# Recoil starter for small two-stroke engines

## Who needs it
- Owners and repairers of brush cutters, hedge trimmers and blowers of about 25 cm³.
- They want a complete spare pull starter that fits without changes to the engine.
- A cheap product: 40,000 a year, and cost weighs heavily.

## What it must fit
Positions are from the crankshaft axis, x sideways and y up, seen from the engine; depths are behind the crankcase face.
- Three M5 screws at (-40.5, 0) and (30.5, ±30) mm.
- Locating holes of 3.2 mm, 4 mm deep, at (33.8, ±22.4) mm; an upright slot of 2.5 x 22.5 mm, 5 mm deep, centred at x = -32.7 mm.
- Two sprung pawls on the crankshaft. They close to a diameter of 23 mm, push 10.5 to 14 mm from the axis at depths of 3 to 10 mm, and swing clear beyond a radius of 16 mm. The drive is anticlockwise.
- The cord leaves at the upper corner beside the single screw. The hand must move away from the engine's face.
- Body, without the handle: within 125 x 100 mm and 50 mm deep.

## What it must do
- Pull length 650 to 850 mm, with at least 4 driven turns of the crankshaft.
- Crank an engine that needs 3 N m.
- Survive a 200 N pull, even if only one pawl catches.
- Draw the handle home by itself, with 2 to 10 N at the handle over the whole stroke.
- Accept pulls up to 35° off the handle's resting line without the cord sawing into the body.
- Leave 25 mm for gloved fingers under the grip.
- Let cooling air in beside the single screw.
- Weigh under 200 g.

## Where it works
- Outdoors, hand-held, from -10 to 80 °C, in dust, fuel and oil mist.

The designer's answer:

## What a 200 N pull does inside

The drive is one to one, so rope radius sets both torque and stroke. I wind 3 mm rope on a 38 mm core in layers at radii of 20.5, 23.4 and 26.3 mm. A 200 N pull on the outer layer gives 200 x 26.3 = 5.3 N m. If one pawl takes it all, 12.2 mm from the axis, it pushes with 5,300 / 12.2 = 434 N. At worst that force and the rope's 200 N push the pulley's bearing the same way.

On the inner layer, 200 N gives 4.1 N m. A fifth lost to guide friction leaves 3.3 N m, and the return spring takes 0.12 N m of that. The 3.16 N m left is only 5% above the engine's 3 N m, and the fifth is a guess.

## Getting the rope between the engine's screws

A groove one rope wide would make a flat pulley. On this core, though, four layers hold only 625 mm, short of the 650 mm minimum. A fifth lifts the rope's outside to a radius of 33.6 mm. With a flange edge, a running gap and a 2 mm wall, the drum reaches 38 mm. The single screw's sleeve begins at 37 mm, so the two collide.

Two rows side by side solve this. The groove is 6.2 mm wide for two 3 mm ropes, and the flanges are 58 mm across. It holds 5.19 turns and 749 mm. The drum's wall stands 1.2 to 1.5 mm from the flange edges at the groove, too little for a slack rope to escape.

## Where the spring goes

Putting the spring inside the pulley's core would save depth. The strip I need fills 2,510 x 0.3 = 753 mm² in plan. The ring between the spring's hub and the inside of the core offers 642 mm², before any room to wind. The spring therefore lies behind the pulley, and the body becomes 41 mm deep, inside the 50 mm allowed.

The strip is stainless spring steel, 0.3 x 8 mm. Its rate is 200,000 x 0.018 x 2π / 2,510 = 9 N mm a turn. With the handle home it is 8.5 turns from free: 77 N mm, or 2.9 N in the rope. At full pull it is 13.7 turns from free: 123 N mm, 6 N, and 123 / 0.12 = 1,030 MPa in a strip of 1,700 MPa. Wound solid on its hub it would make about 29.4 turns. It has 21.5 at rest and 26.7 at full pull, so 2.7 are spare. The rope's knot ends the stroke, and the spring's hooks never take the user's pull.

I could wind the spring straight into the housing and save a piece, but it would be loose whenever the pulley is lifted off. A snap-in cup holds it, with three lips under the coil.

## The post that carries everything

The pulley turns on a 13 mm post moulded in one with the housing. A moulded-in steel pin would be stronger, but it adds a piece and has to be loaded into the mould for each shot. For a cheap product I drew the post in plastic alone and gave it a filleted root, but that falls short at 80 °C, as the check below shows.

Where the root fillet starts, the one-pawl case gives 434 N x 24.4 mm + 200 N x 14.2 mm = 13.4 N m. On a section modulus of 230 mm³ that is 58 MPa. The fillet is R3 and sinks into a collar, so that it clears the pulley and the spring's hook. Twelve ribs run from the collar across the domed back.

A 10 mm spigot tops the post. The screw clamps a washer on the spigot, not on the pulley, which keeps 0.4 mm of end float. Diametral play is 0.3 mm, a little less at the foot of the bore.

## Catching the pawls

The pulley is acetal, which slides well on greased nylon. Its hollow hub carries two opposed lugs. One pawl on a 3.5 x 7 mm patch presses with 434 / 24.5 = 18 MPa. The bending of the cored lug at 80 °C is still to be worked out. The trailing corner of each lug is rounded, so the pawls ride over it when the engine fires. Two lugs and two pawls meet within half a turn.

## Leading the rope out

The neck points to the upper corner, and its mouth leans 20° away from the engine to take the hand with it. Bare nylon would be sawn by a dusty rope, so a stainless guide lines the neck, with an R3 bell at each end. The rope turns about 40° over the inner bell at rest, and that bell flares through 50°. The guide lies square in the neck, because the tool's slide pulls straight and cannot follow the lean.

The handle is a T with a 64 mm crossbar. The knot, 7.8 mm across, bears on a step in its bore: 200 N on 36 mm² is 5.5 MPa. A tapered nose centres the handle in the mouth, and its collar is the return stop.

## Bolting plastic to an engine

Nylon under a screw head creeps and the joint loosens. Three brass sleeves stand 0.1 mm proud of the mounting face and take the clamp load. Two pins and a tab find the crankcase's holes and slot.

## Making 40,000 a year

That volume pays for moulds. Housing, cup and handle are nylon 6 with 30% glass, for heat, fuel and stiffness.

- **Housing:** parts at the mounting face, with one slide for the neck. Thick corners are cored into pockets, and windows under the cup's ledges avoid further slides.
- **Pulley:** needs two side slides for its groove.
- **Cup:** comes from a plain two-plate tool, because each lip has a window over it.
- **Handle:** needs cores for the crossbar and two slides for the bore.
- **Sleeves and rope guide:** cold headed from wire, with little waste.
- **Washer:** stamped and zinc plated.
- **Spring:** coiled cold from hard strip.

I buy the 5 x 14 mm thread-forming screw and 950 mm of braided nylon rope.

## Putting it together

Press in the sleeves. Push in the guide and flare its inner end. Wind the spring into its cup, grease it and snap the cup into the housing. Knot the rope in the pulley, wind it on and lead its free end out through the guide. Grease the post, lower the pulley and turn it until the spring's hook drops into its slot. Fit washer and screw, then thread and knot the handle. Finally lay a loop of rope in the notch of the pulley's rim and turn the pulley by hand to set the preload.

## Check against the brief

The model below still has the all-plastic post; the change called for under the 200 N pull must be drawn in before the housing's mould is ordered.

- **Engine fit:** positions met on paper, the hub not yet. Screws, pins and tab follow the given positions, but the pins have only 0.1 mm of play in their holes, to be tried on the first mouldings and slimmed if they bind. The hub is 22.8 mm across where the pawls close, so with the pulley's play a sprung pawl may just touch it; it must be drawn at 22.4 mm at most. The lugs stay inside a radius of 15.4 mm there.
- **Body:** met, at 109 x 86 x 41 mm including the neck, within 125 x 100 x 50 mm.
- **Outlet and hand's path:** met, with 20° of lean.
- **Stroke:** met, at 749 mm in a range of 650 to 850 mm. Of 5.19 turns at least 4.69 drive, where 4 are needed.
- **Cranking 3 N m:** not shown for the end of the pull, where 200 N is enough only if friction takes less than 24%. That must be measured, and the pulley's core enlarged if it takes more.
- **200 N pull:** not met on paper at 80 °C with one pawl; to be tested, above all for the post. The 58 MPa is nominal, and the fillet's skin may see about 105 MPa. At 80 °C that leaves little or no margin with one pawl. The post's tip may also move 1 mm, enough for the pulley to brush the cup. This is the price of a plastic post. It must get the moulded-in steel pin after all, with a flange to hold it in the ribbed back and a tapped hole for a machine screw, as the pin takes the place of the plastic that the thread-forming screw bites into. The pin's size and its hold must be worked out for 80 °C; that costs a piece, a slower shot and part of the 30 g still free.
- **Return force:** 2.3 to 4.8 N after a fifth for friction, against 2 to 10 N. Met on paper; to be tested with dust and a stiff rope, also at -10 °C.
- **Oblique pulls:** met. The rope touches only steel up to about 45° off the handle's line, then a rounded lip.
- **Finger room:** met, at about 30 mm for the 25 mm asked.
- **Cooling air:** ten slots up to 2.8 mm wide flank the ear; flow to be tested.
- **Mass:** met as drawn, at an estimated 170 g of 200 g; to be added up again with the steel pin.
- **Heat, fuel and dust:** suitable materials, but nothing is sealed. To be tested together with the hot post.
- **Cost:** not costed. Moulds and pieces, with the pin, must be priced before release.

Thick spots also remain at the post's foot, the ear and the bosses, where the first mouldings may show sinks; any that do need deeper coring.

design.py (build123d, millimetres) builds the pieces and their assembly, and ends with product, the parts list, where each made piece names the folder of its shop programs. Its other words: bodies: what moves as one, the first standing still; joins: how the copies of a body hold; joints: a tree, each at 0 in the pose drawn; flexible: thin and springy; stops: copies that meet at the end of a range; couples: gears, screws, belts and cables; springs: their two ends; cables: drawn only; order: each copy with the way it comes from, and how far; show: about six seconds of the product at work; stands: false if it is held, hung or bolted down; mounted: what a wall, door or bench holds; set: formed after fitting; part_of: the larger machine; in_place: wound, tied or threaded where it sits; yearly: how many are made in a year; spec: the ratings, loads, sizes and flows of such a product.

FILE: design.py
"""Recoil starter for a small two-stroke engine. Housing, pulley and rope lie about the pulley's axis: z = 0 is the mounting face, +z the engine."""
from functools import cache
from math import asin, cos, degrees, pi, radians, sin, sqrt, tan

from build123d import *


DRAFT, FINE_DRAFT = 1, 0.6
WALL = 2

# Housing: tray with the mounting face
LEFT, RIGHT, HALF_WIDTH = -40, 61.5, 36
CORNER_R, END_R, TAPER_X, TAPER_R = 6.5, 4, 26, 70
TRAY_DEPTH, TRAY_ROUND = 9, 3
EAR, BOSS = (-40.5, 0), (30.5, 30)  # mates with the crankcase: three M5 screws
MOUNTS = [EAR, BOSS, (BOSS[0], -BOSS[1])]
EAR_R, EAR_DEPTH, BOSS_R = 7.3, 4.5, 6
EAR_BOSS_R, EAR_BOSS_WEB, PAD_R = 5.8, 9, 4.7  # flat seats for the sleeves' flanges
TAB_X, TAB_HALF, TAB_HEIGHT = (-33.8, -31.5), 11, 4.5
PIN, PIN_D, PIN_HEIGHT = (33.8, 22.4), 3, 3.3
# vent ladders
LADDER_X, LADDER_KNEE, LADDER_FOOT = -29, 21.5, (-34.5, 11.3)
LADDER_DEPTH, LADDER_ROUND = 23, 14  # the vents open at the back
VENTS, VENT_FIRST, VENT_PITCH, VENT_WIDTH = 5, 14.6, 4.6, 2.8
# pockets of the tapered end
ROOM_END, POCKET_X, BAY_X, POCKET_HALF = 34.5, (36.5, 46.5), (48.3, 58), 21.5
CORNER_POCKET = (38, 24.2)
BAY_RIBS, BAY_PITCH, BAY_RIB, BAY_RIB_SUNK = 6, 6.5, (6.4, 1.3), 1.3
# drum
DRUM_R, DRUM_FOOT_R, DRUM_ROUND = 32.3, 35.4, 6
DEPTH, DOME, BACK_WALL = 41, 6, 2.3  # its back is domed
WELL_R, MOUTH_R, MOUTH_DEPTH = 30, 34, 14.5
FLOOR, RIB_TOP = -34, -33  # the cup stands on the floor's rim, the spring slides on the ribs
FLOOR_RIBS, FLOOR_RIB, FLOOR_RIB_R, RIB_ROOT_R = 12, 1.7, (11.5, 25.5), 2  # they brace the collar round the post's foot
FOOT_R, FOOT_CORNER, FOOT_END = 3, RIB_TOP - 4.2, 13  # the post's fillet is sunk in that collar, clear of the arbor and the spring's hook
FOOT_CORE = (5, 2)  # a ring in the back, round the sprue, cores out the foot (radius, depth)
POST_D, POST_SHOULDER, SPIGOT_D, POST_TOP = 13, -17, 10, -13.6
PILOT_D, PILOT_END = 4.2, 3 - DEPTH
CATCH_R, CATCH_WIDTH, CATCH_HEIGHT, CATCH_PLAY = 28, 11, 2, 0.15  # ledges for the cup's barbs, each over a window in the back
# rope neck, in its own frame: y runs out along it; its mouth, the handle's seat, leans away from the engine
ROPE_Z, NECK_ANGLE, NECK_OFFSET, HANDLE_LEAN = -17.5, 38, 6.5, 20
NECK_ROOT, NECK_END = 22, 51
CHAMBER_END, CHAMBER_R = 33.5, 8.2
RELIEF, RELIEF_FLOOR = (3.6, 8.5), -11  # cores out the corner beside the socket
SOCKET_D, SOCKET_FLOOR, SOCKET_RIBS, SOCKET_RIB, LIP_ROUND = 12, 36, 4, 1.3, 0.8
NECK_CORE = (7.7, 10, 52, 128)  # cores out the neck's back (radii, angles)
NECK = Rot(0, 0, NECK_ANGLE) * Pos(NECK_OFFSET, 0, ROPE_Z)
SEAT = Pos(0, NECK_END) * Rot(-HANDLE_LEAN, 0, 0)
NECK_FAR = NECK_END + 3.5
NECK_ROWS = [(NECK_ROOT, 11.3, 11.1, 1.5), (NECK_FAR, 9.2, 11.8, -2.6)]  # y, half width, half depth, middle
NECK_MOUTH = Plane(SEAT * Rot(-90, 0, 0))

# Sleeves
SLEEVE_D, SLEEVE_BORE, SLEEVE_FLANGE = 7, 5.3, (8.6, 0.8)  # bore for M5
PRESS = 0.06  # they are this much larger than their seats, and held by a rolled knurl that is drawn smooth
SLEEVE_GRIP, SLEEVE_PROUD = 4.5, 0.1  # the straight part of a seat; the foot stands proud, so that the screw clamps brass

# Rope guide: a bell at each end; it lies square in the neck, as the tool's slide can't lean with the mouth
GUIDE_D, GUIDE_WALL, GUIDE_RIM, BELL_R, FLARE = 6, 0.75, 11.6, 3, 50
GUIDE_TOP, FLARE_START = 48.6, CHAMBER_END + 0.4
GUIDE = NECK * Pos(0, GUIDE_TOP) * Rot(-90, 0, 0)
BELL_CENTRE = GUIDE_D / 2 - GUIDE_WALL + BELL_R

# Pulley
PULLEY_R, PULLEY_FRONT, PULLEY_BACK = 29, -12.5, -22.5
CORE_R, GROOVE = 19, 6.2
HUB_D, HUB_BORE, HUB_TOP = 22.5, 18.5, -2
LUG_ANGLE, LUG_TIP, LUG_WIDTH, LUG_HOLE_AT, LUG_HOLE = 98, 14.5, 9.7, 12.2, 1.8
NOTCH_ANGLE, NOTCH_R, NOTCH_WIDTH = 143, 26, 5
KNOT_POCKET_R, KNOT_POCKET_SPAN = (11.6, 17), (-43, 63)
KNOT_Y, ROPE_HOLE, KNOT_FLOOR = 3, 3.8, 1.6
ARBOR_R, ARBOR_FOOT, ARBOR_LEAD, PLAY, END_FLOAT = 9.2, RIB_TOP + 0.6, (1.2, 2), 0.3, 0.4
HOOK_RAMP, HOOK_SLOT = [(6.4, 204), (8.1, 225), (9.5, 256)], 8.3  # the ramp (radius, angle) runs out of the bore; the slot's height
LUG_CORE = (5.3, 2.7)
PULLEY_RIBS, RIB = (130, 170, 210, 250), 1.4

# Spring and cup
STRIP, STRIP_WIDTH = 0.3, 8
CUP_R, CUP_WALL, CUP_FLOOR, CUP_HOLE, CUP_DRAFT = 26, 1.5, 1.2, 20.5, 2.2
CUP_TOP = RIB_TOP + STRIP_WIDTH + 0.4 + CUP_FLOOR
CUP_HEIGHT = CUP_TOP - FLOOR
LEGS, LEG_ANGLE, LEG_WIDTH, LEG_THICK, LEG_SLIT, BARB, BARB_LENGTH = 3, 30, 6, 1, 1.3, 0.45, 1.6
LIP_R, LIP_WIDTH = 21.5, 6.5  # lips between the legs keep the coil in
COILS = [(36, 0.33), (7, 0.64)]  # half turns, and how far each moves inward
SPRING_WIND, HUB_COILS = 8.5, 2
GRADED_COILS = 7  # half turns next to those, which open by even steps, so that the relaxed eye is centred for the pulley's arbor
HOOK_R, OUTER_LEG, INNER_HOOK_ANGLE, INNER_LEG = 1.4, 4, 105, 0.6

# Screw and washer
SCREW_D, SCREW_LENGTH, SCREW_PITCH = 5, 14, 2.2
HEAD_D, HEAD_HEIGHT, RECESS_D = 9.5, 3.7, 5.1  # pan head as ISO 14583, with a T27 recess
WASHER_D, WASHER_BORE, WASHER_THICK = 12.5, 5.3, 1

# Rope: two rows in three layers; the last row ends where the rope leaves for the guide
ROPE_D, ROPE_LAY, LEAVE_ANGLE = 3, 2.9, 78
LAYERS = [CORE_R + ROPE_D / 2 + k * ROPE_LAY for k in range(3)]
LAST_ROW = LEAVE_ANGLE - round(degrees(asin(KNOT_Y / LAYERS[0])))
TURNS = 2 * len(LAYERS) - 1 + LAST_ROW / 360
STROKE = round(2 * pi * (2 * sum(LAYERS) - LAYERS[-1] * (1 - LAST_ROW / 360)))
BIGHTS, BIGHT_R, BIGHT_TWIST, TAIL = [(-3, 3.2), (11, 4.2), (25, 3)], 2.3, 62, (-35, 60)  # the knot's loops (angle, height) and its tail

# Handle: x along the crossbar, y up the stem from its foot
BAR_HALF, BAR_UNDER, BAR_END, CROWN = 32, 32.5, (33, 46.5), 48.5
STEM_FOOT, STEM_TOP, THICK, THROAT_R = 13, 15, 13, 7.5
GRIP_ROUND, TOP_ROUND, TOP_FACET, END_SLANT = 5.8, 1.5, (3.6, 0.9), 2
COLLAR_D, COLLAR_HEIGHT, SEAM = 16, 3.5, 0.15
NOSE_D, NOSE = (11, 6.6), 2.2  # leads the handle home into the guide's bell
KNOT_SEAT, KNOT_WELL, ROPE_LEAD = 10, 8.4, 5
BAR_WALL = 1.6
HOLLOW_END = 6.5

UP = (Align.CENTER, Align.CENTER, Align.MIN)
DOWN = (Align.CENTER, Align.CENTER, Align.MAX)


def lean(height, angle=DRAFT):
    return height * tan(radians(angle))


def polar(r, angle):
    return r * cos(radians(angle)), r * sin(radians(angle))


def both_sides(points):
    return points + [(x, -y) for x, y in reversed(points)]


def near(shape, *points):
    return [shape.vertices().sort_by_distance(p)[0] for p in points]


def sector(inner, outer, start, end):
    with BuildSketch(mode=Mode.PRIVATE) as s:
        with BuildLine():
            a, b = (CenterArc((0, 0), r, start, end - start) for r in (inner, outer))
            Line(a @ 0, b @ 0)
            Line(a @ 1, b @ 1)
        make_face()
    return s.sketch


@cache
def outline(inset=0):
    """The rim of the tray, or a line that far inside it."""
    corner = HALF_WIDTH - TAPER_R + sqrt(TAPER_R**2 - (RIGHT - TAPER_X) ** 2)
    with BuildSketch() as s:
        with BuildLine():
            Polyline(both_sides([(TAPER_X, HALF_WIDTH), (LEFT, HALF_WIDTH)]))
            for side in (1, -1):
                TangentArc((TAPER_X, side * HALF_WIDTH), (RIGHT, side * corner), tangent=(1, 0))
            Line((RIGHT, corner), (RIGHT, -corner))
        make_face()
        fillet(s.vertices().group_by(Axis.X)[0], CORNER_R)
        fillet(s.vertices().group_by(Axis.X)[-1], END_R)
        if inset:
            offset(amount=-inset)
    return s.sketch


def ladder_plan(inset=0):
    """The outside of the upper vent ladder, or a line that far inside it."""
    far = HALF_WIDTH + 5
    with BuildSketch() as s:
        Polygon((-far - 5, LADDER_FOOT[1]), LADDER_FOOT, (LADDER_X, LADDER_KNEE), (LADDER_X, far), (-far - 5, far), align=None)
        if inset:
            offset(amount=-inset)
        add(outline(inset), mode=Mode.INTERSECT)
    return s.sketch


def trough(r_root, r_end, end):
    """A taper along the neck: round at the back, with drafted sides up to the mounting face."""
    with BuildPart() as p:
        for y, r in ((NECK_ROOT, r_root), (end, r_end)):
            with BuildSketch(Plane.XZ.offset(-y).rotated((-DRAFT, 0, 0))):
                with BuildLine():
                    arc = CenterArc((0, 0), r, 180 + DRAFT, 180 - 2 * DRAFT)
                    Polyline(arc @ 1, (r + lean(-ROPE_Z), -ROPE_Z), (-r - lean(-ROPE_Z), -ROPE_Z), arc @ 0)
                make_face()
        loft(ruled=True)
    return NECK * p.part


@cache
def housing_body():
    """The outside of the housing, before it is hollowed."""
    with BuildPart() as ladder:
        extrude(ladder_plan(), -LADDER_DEPTH, taper=DRAFT)
        with BuildSketch(Plane.XZ) as side:
            with Locations((LEFT, 0)):
                Rectangle(RIGHT, LADDER_DEPTH, align=(Align.MIN, Align.MAX))
            fillet(near(side, (LEFT, -LADDER_DEPTH)), LADDER_ROUND)
        extrude(amount=2 * HALF_WIDTH, both=True, mode=Mode.INTERSECT)
        mirror(about=Plane.XZ)
    with BuildPart() as ear:
        with BuildSketch() as plan:
            with Locations(EAR):
                Circle(EAR_R)
            with Locations((LEFT, 0)):
                Rectangle(6, 2 * LADDER_FOOT[1] + 2, align=(Align.MIN, Align.CENTER))
            fillet(near(plan, (LEFT, EAR_R), (LEFT, -EAR_R)), 3.5)
        extrude(amount=-EAR_DEPTH, taper=DRAFT)
        with BuildSketch(Plane.XY.offset(-1)):  # boss behind the ear
            with Locations(EAR):
                Circle(EAR_BOSS_R)
                Rectangle(EAR_R + 1, EAR_BOSS_WEB, align=(Align.MIN, Align.CENTER))
        extrude(amount=1 - TRAY_DEPTH, taper=DRAFT)
    with BuildPart() as neck:
        for y, wide, deep, middle in NECK_ROWS:
            with BuildSketch(Plane.XZ.offset(-y)):
                with Locations((0, middle)):
                    Ellipse(wide, deep)
        loft(ruled=True)
        split(bisect_by=Plane((0, NECK_FAR, -TRAY_DEPTH - ROPE_Z), z_dir=(0, lean(1), 1)), keep=Keep.BOTTOM)
        split(bisect_by=NECK_MOUTH, keep=Keep.BOTTOM)
    with BuildPart() as windows:  # under the ledges for the cup's barbs
        with BuildSketch(Plane.XY.offset(FLOOR + CATCH_PLAY)):
            with PolarLocations(CATCH_R - 0.4, LEGS, LEG_ANGLE):
                Rectangle(3, LEG_WIDTH + 0.2)
        extrude(amount=-DOME, taper=-3)
    with BuildPart() as web:  # ties the neck to the tray, round the rope chamber
        add(trough(*(row[1] - 0.15 for row in NECK_ROWS), NECK_FAR))
        extrude(outline(0.5), ROPE_Z - 2, taper=DRAFT, mode=Mode.INTERSECT)
    with BuildPart() as p:
        extrude(outline(), -TRAY_DEPTH, taper=DRAFT)
        fillet(p.faces().sort_by(Axis.Z)[0].edges(), TRAY_ROUND)
        with BuildSketch(Plane.XY.offset(-EAR_DEPTH)):  # room for the ear's screw
            with Locations((LEFT, 0)):
                Rectangle(2 * EAR_R, 2 * LADDER_FOOT[1] + 1)
        extrude(amount=-TRAY_DEPTH, mode=Mode.SUBTRACT)
        with Locations(*[(x, y, -1) for x, y in MOUNTS[1:]]):
            Cone(PAD_R, PAD_R + lean(TRAY_DEPTH - 1), TRAY_DEPTH - 1, align=DOWN)
        with BuildSketch(Plane.XZ) as drum:
            corner, knee = (DRUM_R, DOME - DEPTH), (DRUM_R + 0.4, -MOUTH_DEPTH - 1)
            with BuildLine():
                Polyline(corner, knee, (DRUM_FOOT_R - 0.2, -TRAY_DEPTH + 0.5), (DRUM_FOOT_R, -1), (0, -1), (0, -DEPTH))
                TangentArc((0, -DEPTH), corner, tangent=(1, 0))
            make_face()
            fillet(near(drum, corner, knee), DRUM_ROUND)
        revolve(axis=Axis.Z)
        add([ladder.part, ear.part, web.part, NECK * neck.part])
        add(windows.part, mode=Mode.SUBTRACT)
        with Locations((0, 0, -DEPTH)):
            Torus(*FOOT_CORE, mode=Mode.SUBTRACT)
    return p.part


@cache
def neck_bore():
    """The seat of the rope guide, on ribs in a socket, and the core in the neck's back."""
    r, top = GUIDE_D / 2, NECK_FAR - GUIDE_TOP
    with BuildPart() as p:
        with BuildSketch(Plane.XZ) as section:
            low, bell = CHAMBER_END - 0.5 - GUIDE_TOP, (r + 0.12, -GUIDE_WALL)
            Polygon((0, low), (r, low), bell, (SOCKET_D / 2, -GUIDE_WALL), (SOCKET_D / 2 + lean(top), top), (0, top), align=None)
            fillet(near(section, bell), BELL_R - GUIDE_WALL - 0.1)
        revolve(axis=Axis.Z)
        with Locations(GUIDE.inverse() * NECK * NECK_MOUTH.location):  # rounds the socket's lip
            Cylinder(SOCKET_D, 1, align=UP)
        fillet(p.edges(Select.NEW).sort_by(Axis.Z)[0], LIP_ROUND)
        with BuildSketch():
            Circle(SOCKET_D / 2 - 0.1)
            with PolarLocations(0, SOCKET_RIBS, 45):
                Rectangle(SOCKET_D, SOCKET_RIB, align=(Align.MIN, Align.CENTER), mode=Mode.SUBTRACT)
        extrude(amount=SOCKET_FLOOR - GUIDE_TOP, taper=FINE_DRAFT)
        with BuildSketch(Plane.XY.offset(1)):
            add(sector(*NECK_CORE))
            fillet(vertices(), 0.9)
        extrude(amount=SOCKET_FLOOR - 1 - GUIDE_TOP, taper=FINE_DRAFT)
    return GUIDE * p.part


@cache
def make_housing():
    shelf = WALL - TRAY_DEPTH
    with BuildSketch() as room:
        Polygon(*both_sides([(ROOM_END, HALF_WIDTH - WALL), (LADDER_X, HALF_WIDTH - WALL), (LADDER_X, LADDER_KNEE), (TAB_X[0], TAB_HALF + 1.5), (TAB_X[1], TAB_HALF + 0.5)]), align=None)
        with Locations(*[(x + BOSS_R, y + y / BOSS[1] * BOSS_R) for x, y in MOUNTS[1:]]):
            RectangleRounded(4 * BOSS_R, 4 * BOSS_R, BOSS_R, mode=Mode.SUBTRACT)
    with BuildPart() as well:
        with BuildSketch(Plane.XZ) as section:
            mouth, dish = [(WELL_R + lean(-MOUTH_DEPTH - FLOOR), -MOUTH_DEPTH), (MOUTH_R, shelf)], (FLOOR_RIB_R[1] + 0.3, FLOOR)
            with BuildLine():
                Polyline(dish, (WELL_R, FLOOR), *mouth, (RIGHT, shelf), (RIGHT, 0), (0, 0), (0, BACK_WALL - DEPTH))
                TangentArc((0, BACK_WALL - DEPTH), dish, tangent=(1, 0))
            make_face()
            fillet(near(section, *mouth), 2.5)
            fillet(near(section, (WELL_R, FLOOR)), 1.9)
        revolve(axis=Axis.Z)
        add(trough(CHAMBER_R + 0.8, CHAMBER_R, CHAMBER_END))  # rope chamber
        with BuildSketch(NECK * Pos(-CHAMBER_R, CHAMBER_END - 1, -ROPE_Z)):
            Rectangle(*RELIEF, align=Align.MIN)
        extrude(amount=RELIEF_FLOOR, taper=DRAFT)
        extrude(room.sketch, -DEPTH, taper=DRAFT, mode=Mode.INTERSECT)
        fillet(well.edges().filter_by(lambda e: abs(e.center().Z - shelf) < 0.01 and min((e.center() - (*m, shelf)).length for m in MOUNTS[1:]) < BOSS_R + 0.7), 1.5)
    with BuildPart() as pockets:  # of the tapered end
        with BuildSketch():
            with Locations(CORNER_POCKET):
                Rectangle(RIGHT, HALF_WIDTH, align=Align.MIN)
            add(outline(WALL), mode=Mode.INTERSECT)
            fillet(vertices().group_by(Axis.X)[0], 0.8)
            with Locations((POCKET_X[0], WALL / 2)):
                RectangleRounded(POCKET_X[1] - POCKET_X[0], POCKET_HALF - WALL / 2, 0.8, align=Align.MIN)
            mirror(about=Plane.XZ)
            with Locations((BAY_X[0], 0)):
                RectangleRounded(BAY_X[1] - BAY_X[0], 2 * POCKET_HALF, 0.8, align=(Align.MIN, Align.CENTER))
        extrude(amount=shelf, taper=DRAFT)
        fillet(pockets.edges().group_by(Axis.Z)[0], 0.4)
    with BuildPart() as post:  # with its pilot hole and the ribs round it
        with BuildSketch(Plane.XZ) as section:
            root, step, pilot = (POST_D / 2 + lean(POST_SHOULDER - FOOT_CORNER, FINE_DRAFT), FOOT_CORNER), (SPIGOT_D / 2 + 0.03, POST_SHOULDER), PILOT_D / 2
            Polygon((0, PILOT_END), (0, -DEPTH), (FLOOR_RIB_R[1] + 0.1, -DEPTH), (FLOOR_RIB_R[1], RIB_TOP), (FOOT_END, RIB_TOP), root, (POST_D / 2, POST_SHOULDER - 0.3),
                    (POST_D / 2 - 0.3, POST_SHOULDER), step, (SPIGOT_D / 2, POST_TOP - 0.3), (SPIGOT_D / 2 - 0.3, POST_TOP), (SCREW_D / 2 + 0.1, POST_TOP),
                    (pilot + 0.05, POST_TOP - 1), (pilot - 0.2, PILOT_END), align=None)
            fillet(near(section, root), FOOT_R)
            fillet(near(section, step), 0.3)
        revolve(axis=Axis.Z)
        with BuildSketch(Plane.XY.offset(RIB_TOP)):
            Circle(WELL_R)
            Circle(FLOOR_RIB_R[0], mode=Mode.SUBTRACT)
            with PolarLocations(0, FLOOR_RIBS, LEG_ANGLE + 180 / FLOOR_RIBS):
                Rectangle(2 * WELL_R, FLOOR_RIB, align=(Align.MIN, Align.CENTER), mode=Mode.SUBTRACT)
            fillet(vertices().group_by(SortBy.DISTANCE)[0], RIB_ROOT_R)
        extrude(amount=-DEPTH - RIB_TOP, taper=DRAFT, mode=Mode.SUBTRACT)
    with BuildPart() as catches:  # their slopes lead the cup in
        with BuildSketch(Plane.XZ):
            Polygon((CATCH_R, FLOOR - 0.5), (WELL_R + 0.5, FLOOR - 0.5), (WELL_R + 0.5, FLOOR + 2.5 * CATCH_HEIGHT), (CATCH_R + 0.05, FLOOR + CATCH_HEIGHT), align=None)
        revolve(axis=Axis.Z)
        with BuildSketch(Plane.XY.offset(FLOOR - 1)):
            with PolarLocations(CATCH_R, LEGS, LEG_ANGLE):
                Rectangle(CATCH_WIDTH, CATCH_WIDTH)
        extrude(amount=4 * CATCH_HEIGHT, taper=DRAFT, mode=Mode.INTERSECT)
    with BuildPart() as p:
        add(housing_body())
        add([well.part - post.part - catches.part, pockets.part, neck_bore()], mode=Mode.SUBTRACT)
        # ribs between the bays, and the rail that joins their ends
        with BuildSketch(Plane.XY.offset(-BAY_RIB_SUNK)):
            with Locations((BAY_X[0] - 0.5, 0)), GridLocations(0, BAY_PITCH, 1, BAY_RIBS):
                Rectangle(BAY_RIB[0] + 0.5, BAY_RIB[1], align=(Align.MIN, Align.CENTER))
            with Locations((BAY_X[0] + BAY_RIB[0], 0)):
                Rectangle(BAY_RIB[1], 2 * POCKET_HALF + 1)
        extrude(amount=shelf + BAY_RIB_SUNK - 0.5, taper=-DRAFT)
        # vents
        with BuildSketch():
            with Locations(*[(LEFT, VENT_FIRST + k * VENT_PITCH) for k in range(VENTS)]):
                Rectangle(-LEFT, VENT_WIDTH)
            add(ladder_plan(WALL - 0.1), mode=Mode.INTERSECT)
            mirror(about=Plane.XZ)
        extrude(amount=-LADDER_DEPTH, taper=FINE_DRAFT, mode=Mode.SUBTRACT)
        # tab and pins that find the crankcase
        with BuildSketch():
            with Locations((TAB_X[1], 0)):
                Rectangle(TAB_X[1] - TAB_X[0], 2 * TAB_HALF, align=(Align.MAX, Align.CENTER))
        extrude(amount=TAB_HEIGHT, taper=2 * DRAFT)
        with Locations(*[(x, y, shelf) for x, y in both_sides([PIN])]):
            Cone(PIN_D / 2 + lean(PIN_HEIGHT - shelf), PIN_D / 2, PIN_HEIGHT - shelf, align=UP)
        with Locations(*MOUNTS):
            Cylinder(SLEEVE_D / 2, TRAY_DEPTH, align=DOWN, mode=Mode.SUBTRACT)
            Cone(SLEEVE_D / 2, SLEEVE_D / 2 + lean(TRAY_DEPTH - SLEEVE_GRIP), TRAY_DEPTH - SLEEVE_GRIP, align=DOWN, mode=Mode.SUBTRACT)
    return p.part


@cache
def rope_hole():
    """From the groove into the knot pocket; its mouth is rounded for the rope."""
    r = ROPE_HOLE / 2
    with BuildPart() as p:
        with BuildSketch() as section:
            throat = (CORE_R - 0.9, r)
            Polygon((CORE_R - 4, 0), (CORE_R - 4, r), throat, (CORE_R + 0.1, r + 1), (CORE_R + 0.1, 0), align=None)
            fillet(near(section, throat), 1.5)
        revolve(axis=Axis.X)
    return Pos(0, KNOT_Y, ROPE_Z) * p.part

@cache
def knot_pocket():
    with BuildPart() as p:
        with BuildSketch(Plane.XY.offset(PULLEY_FRONT)):
            add(sector(*KNOT_POCKET_R, *KNOT_POCKET_SPAN))
        extrude(amount=PULLEY_BACK + KNOT_FLOOR - PULLEY_FRONT, taper=DRAFT)
    return p.part

@cache
def make_pulley():
    foot, seat = ARBOR_FOOT, POST_TOP - END_FLOAT
    bore, eye, hub, cup = (POST_D + PLAY) / 2, (SPIGOT_D + PLAY) / 2, HUB_D / 2, HUB_BORE / 2
    web, inner = PULLEY_FRONT - WALL, CORE_R - WALL
    groove_front, groove_back, flare = ROPE_Z + GROOVE / 2, ROPE_Z - GROOVE / 2, lean(PULLEY_R - CORE_R)
    with BuildPart() as p:
        with BuildSketch(Plane.XZ) as section:
            Polygon((eye, seat), (eye + 0.03, POST_SHOULDER + 0.4), (eye + 0.4, POST_SHOULDER), (bore, POST_SHOULDER), (bore + lean(POST_SHOULDER - foot, FINE_DRAFT), foot),
                    (ARBOR_R - ARBOR_LEAD[0], foot), (ARBOR_R - 0.1, foot + ARBOR_LEAD[1]), (ARBOR_R + 0.05, seat - WALL), (hub - 1, seat - WALL), (hub + 0.5, web),
                    (inner, web), (inner + 0.15, PULLEY_BACK), (PULLEY_R, PULLEY_BACK), (PULLEY_R, groove_back - flare), (CORE_R, groove_back), (CORE_R, groove_front),
                    (PULLEY_R, groove_front + flare), (PULLEY_R, PULLEY_FRONT), (hub + 0.2, PULLEY_FRONT), (hub, HUB_TOP), (cup, HUB_TOP), (cup - 0.2, seat), align=None)
            fillet(near(section, (PULLEY_R, PULLEY_FRONT), (cup - 0.2, seat)), 0.9)
            fillet(near(section, (CORE_R, groove_back), (CORE_R, groove_front), (inner, web)), 0.8)
            fillet(near(section, (hub, HUB_TOP), (cup, HUB_TOP), (bore, foot), (bore, POST_SHOULDER)), 0.3)
        revolve(axis=Axis.Z)
        # drive lugs; the engine's pawls ride over the rounded trailing corner
        with BuildSketch(Plane.XY.offset(HUB_TOP)):
            with BuildSketch(mode=Mode.PRIVATE) as lug:
                with Locations((cup + 0.6, 0)):
                    Rectangle(LUG_TIP - cup - 0.6, LUG_WIDTH, align=(Align.MIN, Align.CENTER))
                fillet(near(lug, (LUG_TIP, -LUG_WIDTH / 2)), 1.5)
                fillet(near(lug, (LUG_TIP, LUG_WIDTH / 2)), 0.4)
            with PolarLocations(0, 2, LUG_ANGLE):
                add(lug.sketch)
        extrude(amount=PULLEY_FRONT - HUB_TOP - 0.5, taper=-DRAFT)
        with BuildSketch(Plane.XY.offset(seat - WALL)):  # lugs cored from behind
            with PolarLocations(LUG_HOLE_AT - 0.3, 2, LUG_ANGLE):
                SlotOverall(*LUG_CORE, rotation=90)
        extrude(amount=HUB_TOP - seat, taper=FINE_DRAFT, mode=Mode.SUBTRACT)
        with Locations((0, 0, HUB_TOP)), PolarLocations(LUG_HOLE_AT, 2, LUG_ANGLE):
            Cylinder(LUG_HOLE / 2, 1, align=DOWN, mode=Mode.SUBTRACT)
        # ribs and the walls of the knot pocket
        with BuildSketch(Plane.XY.offset(PULLEY_BACK)):
            add(sector(KNOT_POCKET_R[0] - 1.2, inner + 1, KNOT_POCKET_SPAN[0] - 6, KNOT_POCKET_SPAN[1] + 6))
            with Locations(*[Rot(0, 0, a) * Pos(ARBOR_R - 1, 0) for a in PULLEY_RIBS]):
                Rectangle(inner - ARBOR_R + 2, RIB, align=(Align.MIN, Align.CENTER))
        extrude(amount=web + 0.2 - PULLEY_BACK, taper=-FINE_DRAFT)
        add([knot_pocket(), rope_hole()], mode=Mode.SUBTRACT)
        # notch that holds the rope while the spring is tensioned
        with BuildSketch(Plane.XY.offset(ROPE_Z)):
            with Locations(Rot(0, 0, NOTCH_ANGLE) * Pos(NOTCH_R, 0)):
                SlotOverall(3 * NOTCH_WIDTH, NOTCH_WIDTH, align=(Align.MIN, Align.CENTER))
        extrude(amount=GROOVE, taper=-3, mode=Mode.SUBTRACT)
        # slot for the spring's hook: an undercut driving face, and a ramp that lifts the hook out if the pulley turns backward
        with BuildSketch(Plane.XY.offset(foot)) as slot:
            nose = HOOK_R - STRIP / 2 - 0.08
            root, corner = (tuple((inner_leg() * Pos(x, HOOK_R - nose)).position)[:2] for x in (1.3, -nose * tan(radians(INNER_HOOK_ANGLE / 2))))
            ramp = [polar(*point) for point in HOOK_RAMP]
            Polygon(root, corner, (corner[0], HOOK_R), (-2 * ARBOR_R, HOOK_R), polar(2 * ARBOR_R, HOOK_RAMP[1][1]), *reversed(ramp), align=None)
            fillet(near(slot, corner), nose)
            fillet(near(slot, ramp[1]), 5)
        extrude(amount=HOOK_SLOT, taper=FINE_DRAFT, mode=Mode.SUBTRACT)
    return p.part


@cache
def handle_body():
    """The outside of the handle; its halves part along the stem."""
    with BuildPart() as p:
        with BuildSketch() as side:
            with BuildLine():
                Polyline((0, CROWN), (0, 0), (STEM_FOOT / 2, 0), (STEM_TOP / 2, BAR_UNDER), (BAR_HALF, BAR_END[0]), (BAR_HALF - END_SLANT, BAR_END[1]))
                TangentArc((0, CROWN), (BAR_HALF - END_SLANT, BAR_END[1]), tangent=(1, -lean(1)))
            make_face()
            fillet(near(side, (STEM_TOP / 2, BAR_UNDER)), THROAT_R)
        extrude(amount=THICK, both=True)
        with BuildSketch(Plane.XZ):
            Polygon(*both_sides([(2 * BAR_HALF, THICK / 2 - lean(2 * BAR_HALF)), (0, THICK / 2)]), align=None)
        extrude(amount=-2 * CROWN, mode=Mode.INTERSECT)
        long = lambda: p.edges().filter_by(lambda e: 1 < e.center().X < BAR_HALF - 2 * END_SLANT and e.center().Y > 1 and abs(e.center().Z) > THICK / 2 - 0.6)
        crown = lambda: long().filter_by(lambda e: e.center().Y > BAR_END[1])
        for edge in crown():
            chamfer(edge, *TOP_FACET, reference=p.faces().sort_by_distance((BAR_HALF / 2, BAR_END[1] - 5, edge.center().Z))[0])
        fillet(p.edges().filter_by(lambda e: 1 < e.center().X < BAR_HALF - 2 * END_SLANT and e.center().Y > BAR_END[1]), TOP_ROUND)
        fillet(long().filter_by(lambda e: e.center().Y < BAR_END[0]), GRIP_ROUND)
        fillet(p.faces().sort_by(Axis.X)[-1].edges(), 0.7)
        mirror(about=Plane.YZ)
        with BuildSketch() as foot:
            rim = (COLLAR_D / 2, COLLAR_HEIGHT / 3)
            with BuildLine():
                Polyline((THICK / 2 - 0.5, COLLAR_HEIGHT), (0, COLLAR_HEIGHT), (0, -NOSE), (NOSE_D[1] / 2, -NOSE), (NOSE_D[0] / 2, 0), (COLLAR_D / 2, 0), rim)
                SagittaArc(rim, (THICK / 2 - 0.5, COLLAR_HEIGHT), -0.3)
            make_face()
        revolve(axis=Axis.Y)
        with BuildSketch(Plane.XZ.offset(-1)):  # the parting seam
            with Locations(*both_sides([(0, THICK / 2 - SEAM)])):
                RegularPolygon(2 * SEAM, 4)
        extrude(amount=1 - BAR_UNDER)
    return p.part


@cache
def handle_bores():
    # the knot's well, and the rope hole that tapers up to it
    bores = []
    for points in ([(KNOT_WELL / 2, KNOT_SEAT), (KNOT_WELL / 2 + lean(CROWN - KNOT_SEAT, FINE_DRAFT), CROWN)], [(ROPE_LEAD / 2, -NOSE), (ROPE_HOLE / 2, KNOT_SEAT)]):
        with BuildPart() as p:
            with BuildSketch():
                Polygon((0, points[0][1]), *points, (0, points[-1][1]), align=None)
            revolve(axis=Axis.Y)
        bores.append(p.part)
    return bores


@cache
def make_handle():
    with BuildPart() as p:
        add(handle_body())
        with BuildSketch(Plane.YZ.offset(BAR_HALF)) as mouth:
            with Locations((BAR_END[0] + BAR_WALL, 0)):
                Rectangle(BAR_END[1] - BAR_END[0] - BAR_WALL - WALL, THICK - 2 * lean(BAR_HALF) - 2 * BAR_WALL, align=(Align.MIN, Align.CENTER))
            fillet(mouth.vertices().group_by(Axis.X)[-1], 1.2)
            fillet(mouth.vertices().group_by(Axis.X)[0], GRIP_ROUND - 1.7)
        hollow = extrude(amount=HOLLOW_END - BAR_HALF, taper=FINE_DRAFT, mode=Mode.SUBTRACT)
        mirror(hollow, about=Plane.YZ, mode=Mode.SUBTRACT)
        add(handle_bores(), mode=Mode.SUBTRACT)
    return p.part


def coil_radii():
    """Where the strip's middle crosses the x axis, from the outside in."""
    radii = [CUP_R - STRIP / 2]
    for count, step in COILS:
        radii += [radii[-1] - step * (k + 1) for k in range(count)]
    return radii


def inner_leg():
    """Where the inner hook's straight leg starts; x runs along it."""
    return Pos(HOOK_R - coil_radii()[-1], 0) * Rot(0, 0, INNER_HOOK_ANGLE - 90) * Pos(0, -HOOK_R)


def spring_path():
    """The tip of the outer hook, and the bends (radius, degrees to the left) between the two legs."""
    radii = coil_radii()
    coils = [((a + b) / 2, 180) for a, b in zip(radii, radii[1:])]
    return (radii[0] + 2 * HOOK_R, OUTER_LEG, STRIP_WIDTH / 2), [(HOOK_R, -180), *coils, (HOOK_R, INNER_HOOK_ANGLE)]


@cache
def make_spring():
    # a spiral of half circles, as it sits with the handle home
    tip, bends = spring_path()
    with BuildPart() as p:
        with BuildLine(Plane.XY.offset(tip[2])):
            run = Line(tip[:2], (tip[0], 0))
            for radius, angle in bends:
                run = JernArc(run @ 1, run % 1, radius, angle)
            Line(run @ 1, run @ 1 + (run % 1) * INNER_LEG)
        with BuildSketch(Plane(tip, x_dir=(1, 0, 0), z_dir=(0, -1, 0))):
            Rectangle(STRIP, STRIP_WIDTH)
        sweep()
    return p.part


@cache
def cup_windows():
    """The openings in the cup's floor over its lips."""
    with BuildPart() as p:
        with BuildSketch(Plane.XY.offset(RIB_TOP - CUP_TOP)):
            Circle(CUP_R + 0.1)
            with PolarLocations(LIP_R, LEGS, LEG_ANGLE + 180 / LEGS):
                Rectangle(CUP_R, LIP_WIDTH, align=(Align.MIN, Align.CENTER), mode=Mode.INTERSECT)
        extrude(amount=CUP_TOP - RIB_TOP, taper=-CUP_DRAFT)
    return p.part


def cup_outside():
    with BuildPart() as p:
        Cone(CUP_R + CUP_WALL + lean(CUP_HEIGHT, CUP_DRAFT), CUP_R + CUP_WALL, CUP_HEIGHT, align=DOWN)
    return p.part


@cache
def make_spring_cup():
    # its floor, at z = 0, faces the pulley; the legs snap into the housing, and would stand in the pulley's way if it lay upside down
    root = CUP_R + CUP_WALL
    rim = root + lean(CUP_HEIGHT, CUP_DRAFT)
    with BuildPart() as legs:
        with BuildSketch(Plane.XZ):
            tip = -CUP_HEIGHT - BARB_LENGTH
            Polygon((root - LEG_THICK, 0), (root, 0), (rim, -CUP_HEIGHT), (CATCH_R + BARB, -CUP_HEIGHT), (CATCH_R + BARB, -CUP_HEIGHT - 0.4), (rim - 0.2, tip), (rim - LEG_THICK + 0.05, tip), align=None)
        revolve(axis=Axis.Z)
        with BuildSketch():
            with PolarLocations(root, LEGS, LEG_ANGLE):
                Rectangle(LEG_WIDTH, LEG_WIDTH)
        extrude(amount=tip, taper=FINE_DRAFT, mode=Mode.INTERSECT)
    with BuildPart() as p:
        with BuildSketch():
            Circle(WELL_R)
            Circle(CUP_HOLE / 2, mode=Mode.SUBTRACT)
        extrude(amount=-CUP_FLOOR)
        with BuildSketch(Plane.XY.offset(-CUP_FLOOR)):  # the wall is open for the spring's outer hook, and slit beside the legs
            add(sector(CUP_R, WELL_R, -2, 351))
            fillet(vertices(), 0.9)
            with PolarLocations(root, LEGS, LEG_ANGLE):
                Rectangle(2 * LEG_WIDTH, LEG_WIDTH + 2 * LEG_SLIT, mode=Mode.SUBTRACT)
        extrude(amount=CUP_FLOOR - CUP_HEIGHT, taper=FINE_DRAFT)
        with BuildSketch(Plane.XY.offset(RIB_TOP - CUP_TOP)):
            with PolarLocations(LIP_R, LEGS, LEG_ANGLE + 180 / LEGS):
                Rectangle(WELL_R - LIP_R, LIP_WIDTH, align=(Align.MIN, Align.CENTER))
        extrude(amount=FLOOR - RIB_TOP)
        add(cup_outside(), mode=Mode.INTERSECT)
        add(cup_windows(), mode=Mode.SUBTRACT)
        add(legs.part)
    return p.part


def make_sleeve():
    # z = 0 is the underside of its flange
    r, bore, foot, flange = (SLEEVE_D + PRESS) / 2, SLEEVE_BORE / 2, -TRAY_DEPTH - SLEEVE_PROUD, (SLEEVE_FLANGE[0] / 2, SLEEVE_FLANGE[1])
    with BuildPart() as p:
        with BuildSketch(Plane.XZ) as section:
            Polygon((bore, foot), (r - 0.08, foot), (r, foot + 0.5), (r, 0), (flange[0], 0), flange, (bore, flange[1]), align=None)
            fillet(near(section, flange, (bore, flange[1])), 0.3)
        revolve(axis=Axis.Z)
    return p.part


def make_rope_guide(flare=FLARE, tail=0):
    # pushed in at the neck's mouth; a spindle through its bore then flares the inner end. Before that it has a straight tail
    end, bell = FLARE_START - GUIDE_TOP - tail, (BELL_R - GUIDE_WALL, BELL_R)
    with BuildPart() as p:
        with BuildSketch(Plane.XZ):
            with Locations((BELL_CENTRE, 0)):
                Rectangle(GUIDE_RIM / 2 - BELL_CENTRE, GUIDE_WALL, align=(Align.MIN, Align.MAX))
            with Locations((BELL_CENTRE, -BELL_R)):
                add(sector(*bell, 90, 180))
            with Locations((GUIDE_D / 2, end)):
                Rectangle(GUIDE_WALL, -BELL_R - end, align=(Align.MAX, Align.MIN))
            if flare:
                with Locations((BELL_CENTRE, end)):
                    add(sector(*bell, 180, 180 + flare))
        revolve(axis=Axis.Z)
    return p.part


def make_washer():
    with BuildPart() as p:
        Cylinder(WASHER_D / 2, WASHER_THICK, align=UP)
        Hole(WASHER_BORE / 2)
    return p.part


def make_screw():
    with BuildPart() as p:
        with BuildSketch(Plane.XZ):
            with BuildLine():
                Polyline((0, HEAD_HEIGHT), (0, -SCREW_LENGTH), (SCREW_D / 2, -SCREW_LENGTH), (SCREW_D / 2, 0), (HEAD_D / 2, 0), (HEAD_D / 2, HEAD_HEIGHT / 2))
                TangentArc((0, HEAD_HEIGHT), (HEAD_D / 2, HEAD_HEIGHT / 2), tangent=(1, 0))
            make_face()
        revolve(axis=Axis.Z)
        with BuildSketch(Plane.XY.offset(HEAD_HEIGHT)):  # six-lobe recess, T27
            Circle(RECESS_D / 2)
            with PolarLocations(0.55 * RECESS_D, 6):
                Circle(0.19 * RECESS_D, mode=Mode.SUBTRACT)
        extrude(amount=-2.4, mode=Mode.SUBTRACT)
    return p.part


def make_rope():
    middle = sum(KNOT_POCKET_R) / 2
    with BuildPart() as p:
        rows = [(r, ROPE_Z + side * ROPE_LAY / 2) for r in LAYERS for side in (1, -1)]
        with BuildSketch(Plane.XZ):
            with Locations(*rows[:-1]):
                Circle(ROPE_D / 2)
        revolve(axis=Axis.Z)
        with BuildSketch(Plane.XZ.rotated((0, 0, LEAVE_ANGLE))):
            with Locations(rows[-1]):
                Circle(ROPE_D / 2)
        revolve(axis=-Axis.Z, revolution_arc=LAST_ROW)
        with Locations(Pos(middle - 0.5, KNOT_Y, ROPE_Z) * Rot(0, 90, 0)):
            Cylinder(ROPE_D / 2 - 0.1, LAYERS[0] - middle, align=UP)
        with BuildSketch(Plane.XZ.rotated((0, 0, TAIL[0]))):
            with Locations((middle, ROPE_Z + 2.5)):
                Circle(ROPE_D / 2)
        revolve(axis=Axis.Z, revolution_arc=TAIL[1])
        for angle, rise in BIGHTS:
            with Locations(Rot(0, 0, angle) * Pos(middle, 0, ROPE_Z + rise) * Rot(0, 0, BIGHT_TWIST) * Rot(90, 0, 0)):
                Torus(BIGHT_R, ROPE_D / 2 - 0.05)
    return p.part


def make_knot():
    # the rope's other end, in the handle
    with BuildPart() as p:
        with Locations((0, 0, 2)):
            Torus(2, 1.9)
        with Locations((0, 0, 4.6)):
            Torus(1.8, 1.6)
        Cylinder(ROPE_D / 2, 5 * ROPE_D, align=UP)
    return p.part


STAND = Pos(0, 0, HALF_WIDTH) * Rot(90, 0, 0)

if __name__ == "__main__":
    sleeve = make_sleeve()
    assembly = Compound(children=[
        STAND * make_housing(),  # Housing-1
        *[STAND * Pos(x, y, -TRAY_DEPTH) * Rot(180, 0, 0) * sleeve for x, y in MOUNTS],  # Sleeve
        STAND * GUIDE * make_rope_guide(),  # Rope guide-1
        STAND * Pos(0, 0, CUP_TOP) * make_spring_cup(),  # Spring cup-1
        STAND * Pos(0, 0, RIB_TOP) * make_spring(),  # Rewind spring-1
        STAND * make_pulley(),  # Pulley-1
        STAND * make_rope(),  # Rope-1
        STAND * Pos(0, 0, POST_TOP) * make_washer(),  # Washer-1
        STAND * Pos(0, 0, POST_TOP + WASHER_THICK) * make_screw(),  # Centre screw-1
        STAND * NECK * SEAT * make_handle(),  # Handle-1
        STAND * NECK * SEAT * Pos(0, KNOT_SEAT) * Rot(-90, 0, 0) * make_knot(),  # Rope knot-1
    ])


def at(x, y, z, frame=Location()):
    return list((STAND * frame * Pos(x, y, z)).position)


ENGINE = [0, -1, 0]
OUTWARD, PULL = (list((STAND * frame).y_axis.direction) for frame in (NECK, NECK * SEAT))
PULL_N, CRANKING_NM = 200, 3
RATED_NM = round(PULL_N * LAYERS[-1] / 1000, 1)
ROPE = "braided nylon starter rope 3 mm x 950"
LEAVE = at(*polar(LAYERS[2], LEAVE_ANGLE), ROPE_Z - ROPE_LAY / 2)

product = {
    "name": "Recoil starter",
    "yearly": 40000,
    "pieces": {
        "Housing": {"folder": "housing", "material": "PA6-GF30", "finish": "black plastic"},
        "Sleeve": {"folder": "sleeve", "material": "brass C260", "finish": "brass"},
        "Rope guide": {"folder": "rope_guide", "material": "stainless steel 304", "finish": "stainless steel", "set": True},
        "Spring cup": {"folder": "spring_cup", "material": "PA6-GF30", "finish": "black plastic"},
        "Rewind spring": {"folder": "rewind_spring", "material": "stainless spring steel 301", "finish": "stainless steel", "flexible": True},
        "Pulley": {"folder": "pulley", "material": "acetal (POM)", "finish": "white plastic"},
        "Washer": {"folder": "washer", "material": "steel DC01", "finish": "zinc steel"},
        "Handle": {"folder": "handle", "material": "PA6-GF30", "finish": "black plastic"},
        "Centre screw": {"bought": "six-lobe pan-head thread-forming screw 5 x 14", "material": "steel", "finish": "zinc steel", "grams": 3,
                         "threads": [{"male": True, "d": SCREW_D, "pitch": -SCREW_PITCH, "from": [0, 0, 0], "to": [0, 0, -SCREW_LENGTH]}]},
        "Rope": {"bought": ROPE, "material": "nylon rope", "finish": "white fabric", "grams": 5.5},
        # not bought by itself: windings, free run (cables) and this knot are one rope
        "Rope knot": {"bought": "knotted end of the starter rope", "material": "nylon rope", "finish": "white fabric", "grams": 0.3},
    },
    "bodies": {"frame": ["Housing-1"], "pulley": ["Pulley-1", "Rope-1"], "handle": ["Handle-1", "Rope knot-1"]},
    "joins": [*[[f"Sleeve-{k}", "Housing-1", "press"] for k in (1, 2, 3)], ["Rope guide-1", "Housing-1", "stake"],
              ["Spring cup-1", "Housing-1", "snap"], ["Rope-1", "Pulley-1", "linked"]],
    "joints": [
        {"name": "pull", "type": "slide", "on": "frame", "moves": "handle", "at": at(0, 0, 0, NECK * SEAT), "axis": PULL, "range": [0, STROKE]},
        # the rope sets both ends of this range; the pulley has no stop of its own
        {"name": "spin", "type": "hinge", "on": "frame", "moves": "pulley", "at": at(0, 0, ROPE_Z), "axis": ENGINE, "range": [0, 360 * TURNS]},
    ],
    "stops": [{"joint": "pull", "at": 0, "between": ["Handle-1", "Housing-1"]}],
    # the mean ratio: it rises from 2.2 to 2.8 degrees a mm as the layers run off, and the rope only pulls
    "couples": [{"follows": "spin", "drive": "pull", "ratio": 360 * TURNS / STROKE, "cable": True}],
    # a spiral power spring that winds up through all the pulley's turns, given by the tips of its hooks
    "springs": [{"copy": "Rewind spring-1", "from": ["frame", at(*spring_path()[0][:2], RIB_TOP + STRIP_WIDTH / 2)], "to": ["pulley", at(INNER_LEG, 0, RIB_TOP + STRIP_WIDTH / 2, inner_leg())]}],
    "cables": [{"d": ROPE_D, "finish": "white fabric", "through": [
        ["pulley", at(LAYERS[0], KNOT_Y, ROPE_Z), [0, 0, 1]],
        ["frame", LEAVE, [-sin(radians(LEAVE_ANGLE)), 0, cos(radians(LEAVE_ANGLE))]],
        ["frame", at(0, FLARE_START, 0, NECK), OUTWARD],
        ["frame", at(0, GUIDE_TOP - BELL_R, 0, NECK), OUTWARD],
        ["handle", at(0, KNOT_SEAT, 0, NECK * SEAT), PULL]]}],
    "order": [
        {"put": ["Housing-1"]},
        {"put": ["Sleeve-1", "Sleeve-2", "Sleeve-3"], "from": [0, 1, 0], "travel": 35},
        {"put": ["Rope guide-1"], "from": OUTWARD, "travel": 25},
        {"group": "cassette", "steps": [{"put": ["Spring cup-1"]}, {"put": ["Rewind spring-1"], "in_place": "wound"}]},
        {"put": ["@cassette"], "from": ENGINE, "travel": 40},
        {"group": "reel", "steps": [{"put": ["Pulley-1"]}, {"put": ["Rope-1"], "in_place": "wound"}]},
        # post and spring are greased, and the rope's free end is led out through the guide;
        # the pulley is then turned as it goes down until the hook drops into its slot
        {"put": ["@reel"], "from": ENGINE, "travel": 40},
        {"put": ["Washer-1"], "from": ENGINE, "travel": 25},
        {"put": ["Centre screw-1"], "from": ENGINE, "travel": 35},
        # the rope is led through the handle; after knotting, a loop in the rim's notch winds in the preload
        {"put": ["Handle-1"], "from": PULL, "travel": 20},
        {"put": ["Rope knot-1"], "in_place": "tied"},
    ],
    "show": [{"move": {"pull": 60}, "seconds": 1}, {"move": {"pull": 450}, "seconds": 1.5}, {"move": {"pull": 0}, "seconds": 2}, {"move": {"pull": 120}, "seconds": 0.7}, {"move": {"pull": 0}, "seconds": 0.8}],
    "stands": False,
    "mounted": ["Housing-1"],  # the engine's three M5 screws clamp the sleeves, whose flanges hold the housing
    "part_of": "two-stroke trimmer engine",
    "spec": {
        "grams": 170, "celsius": [-10, 80], "use": "hand-held garden machine, outdoor",
        "work": [{"drive": "pull", "by": "arm", "out": "spin", "travel": 360 * TURNS, "newtons": 1000 * CRANKING_NM}],
        "loads": [{"on": "Handle-1", "newtons": PULL_N, "way": PULL}, {"joint": "spin", "newton_metres": RATED_NM},
                  # one pawl alone takes the drive
                  {"on": "Pulley-1", "newtons": round(1000 * RATED_NM / LUG_HOLE_AT), "way": [1, 0, 0], "at": at(*polar(LUG_HOLE_AT, LUG_ANGLE), (HUB_TOP + PULLEY_FRONT) / 2)}],
    },
}
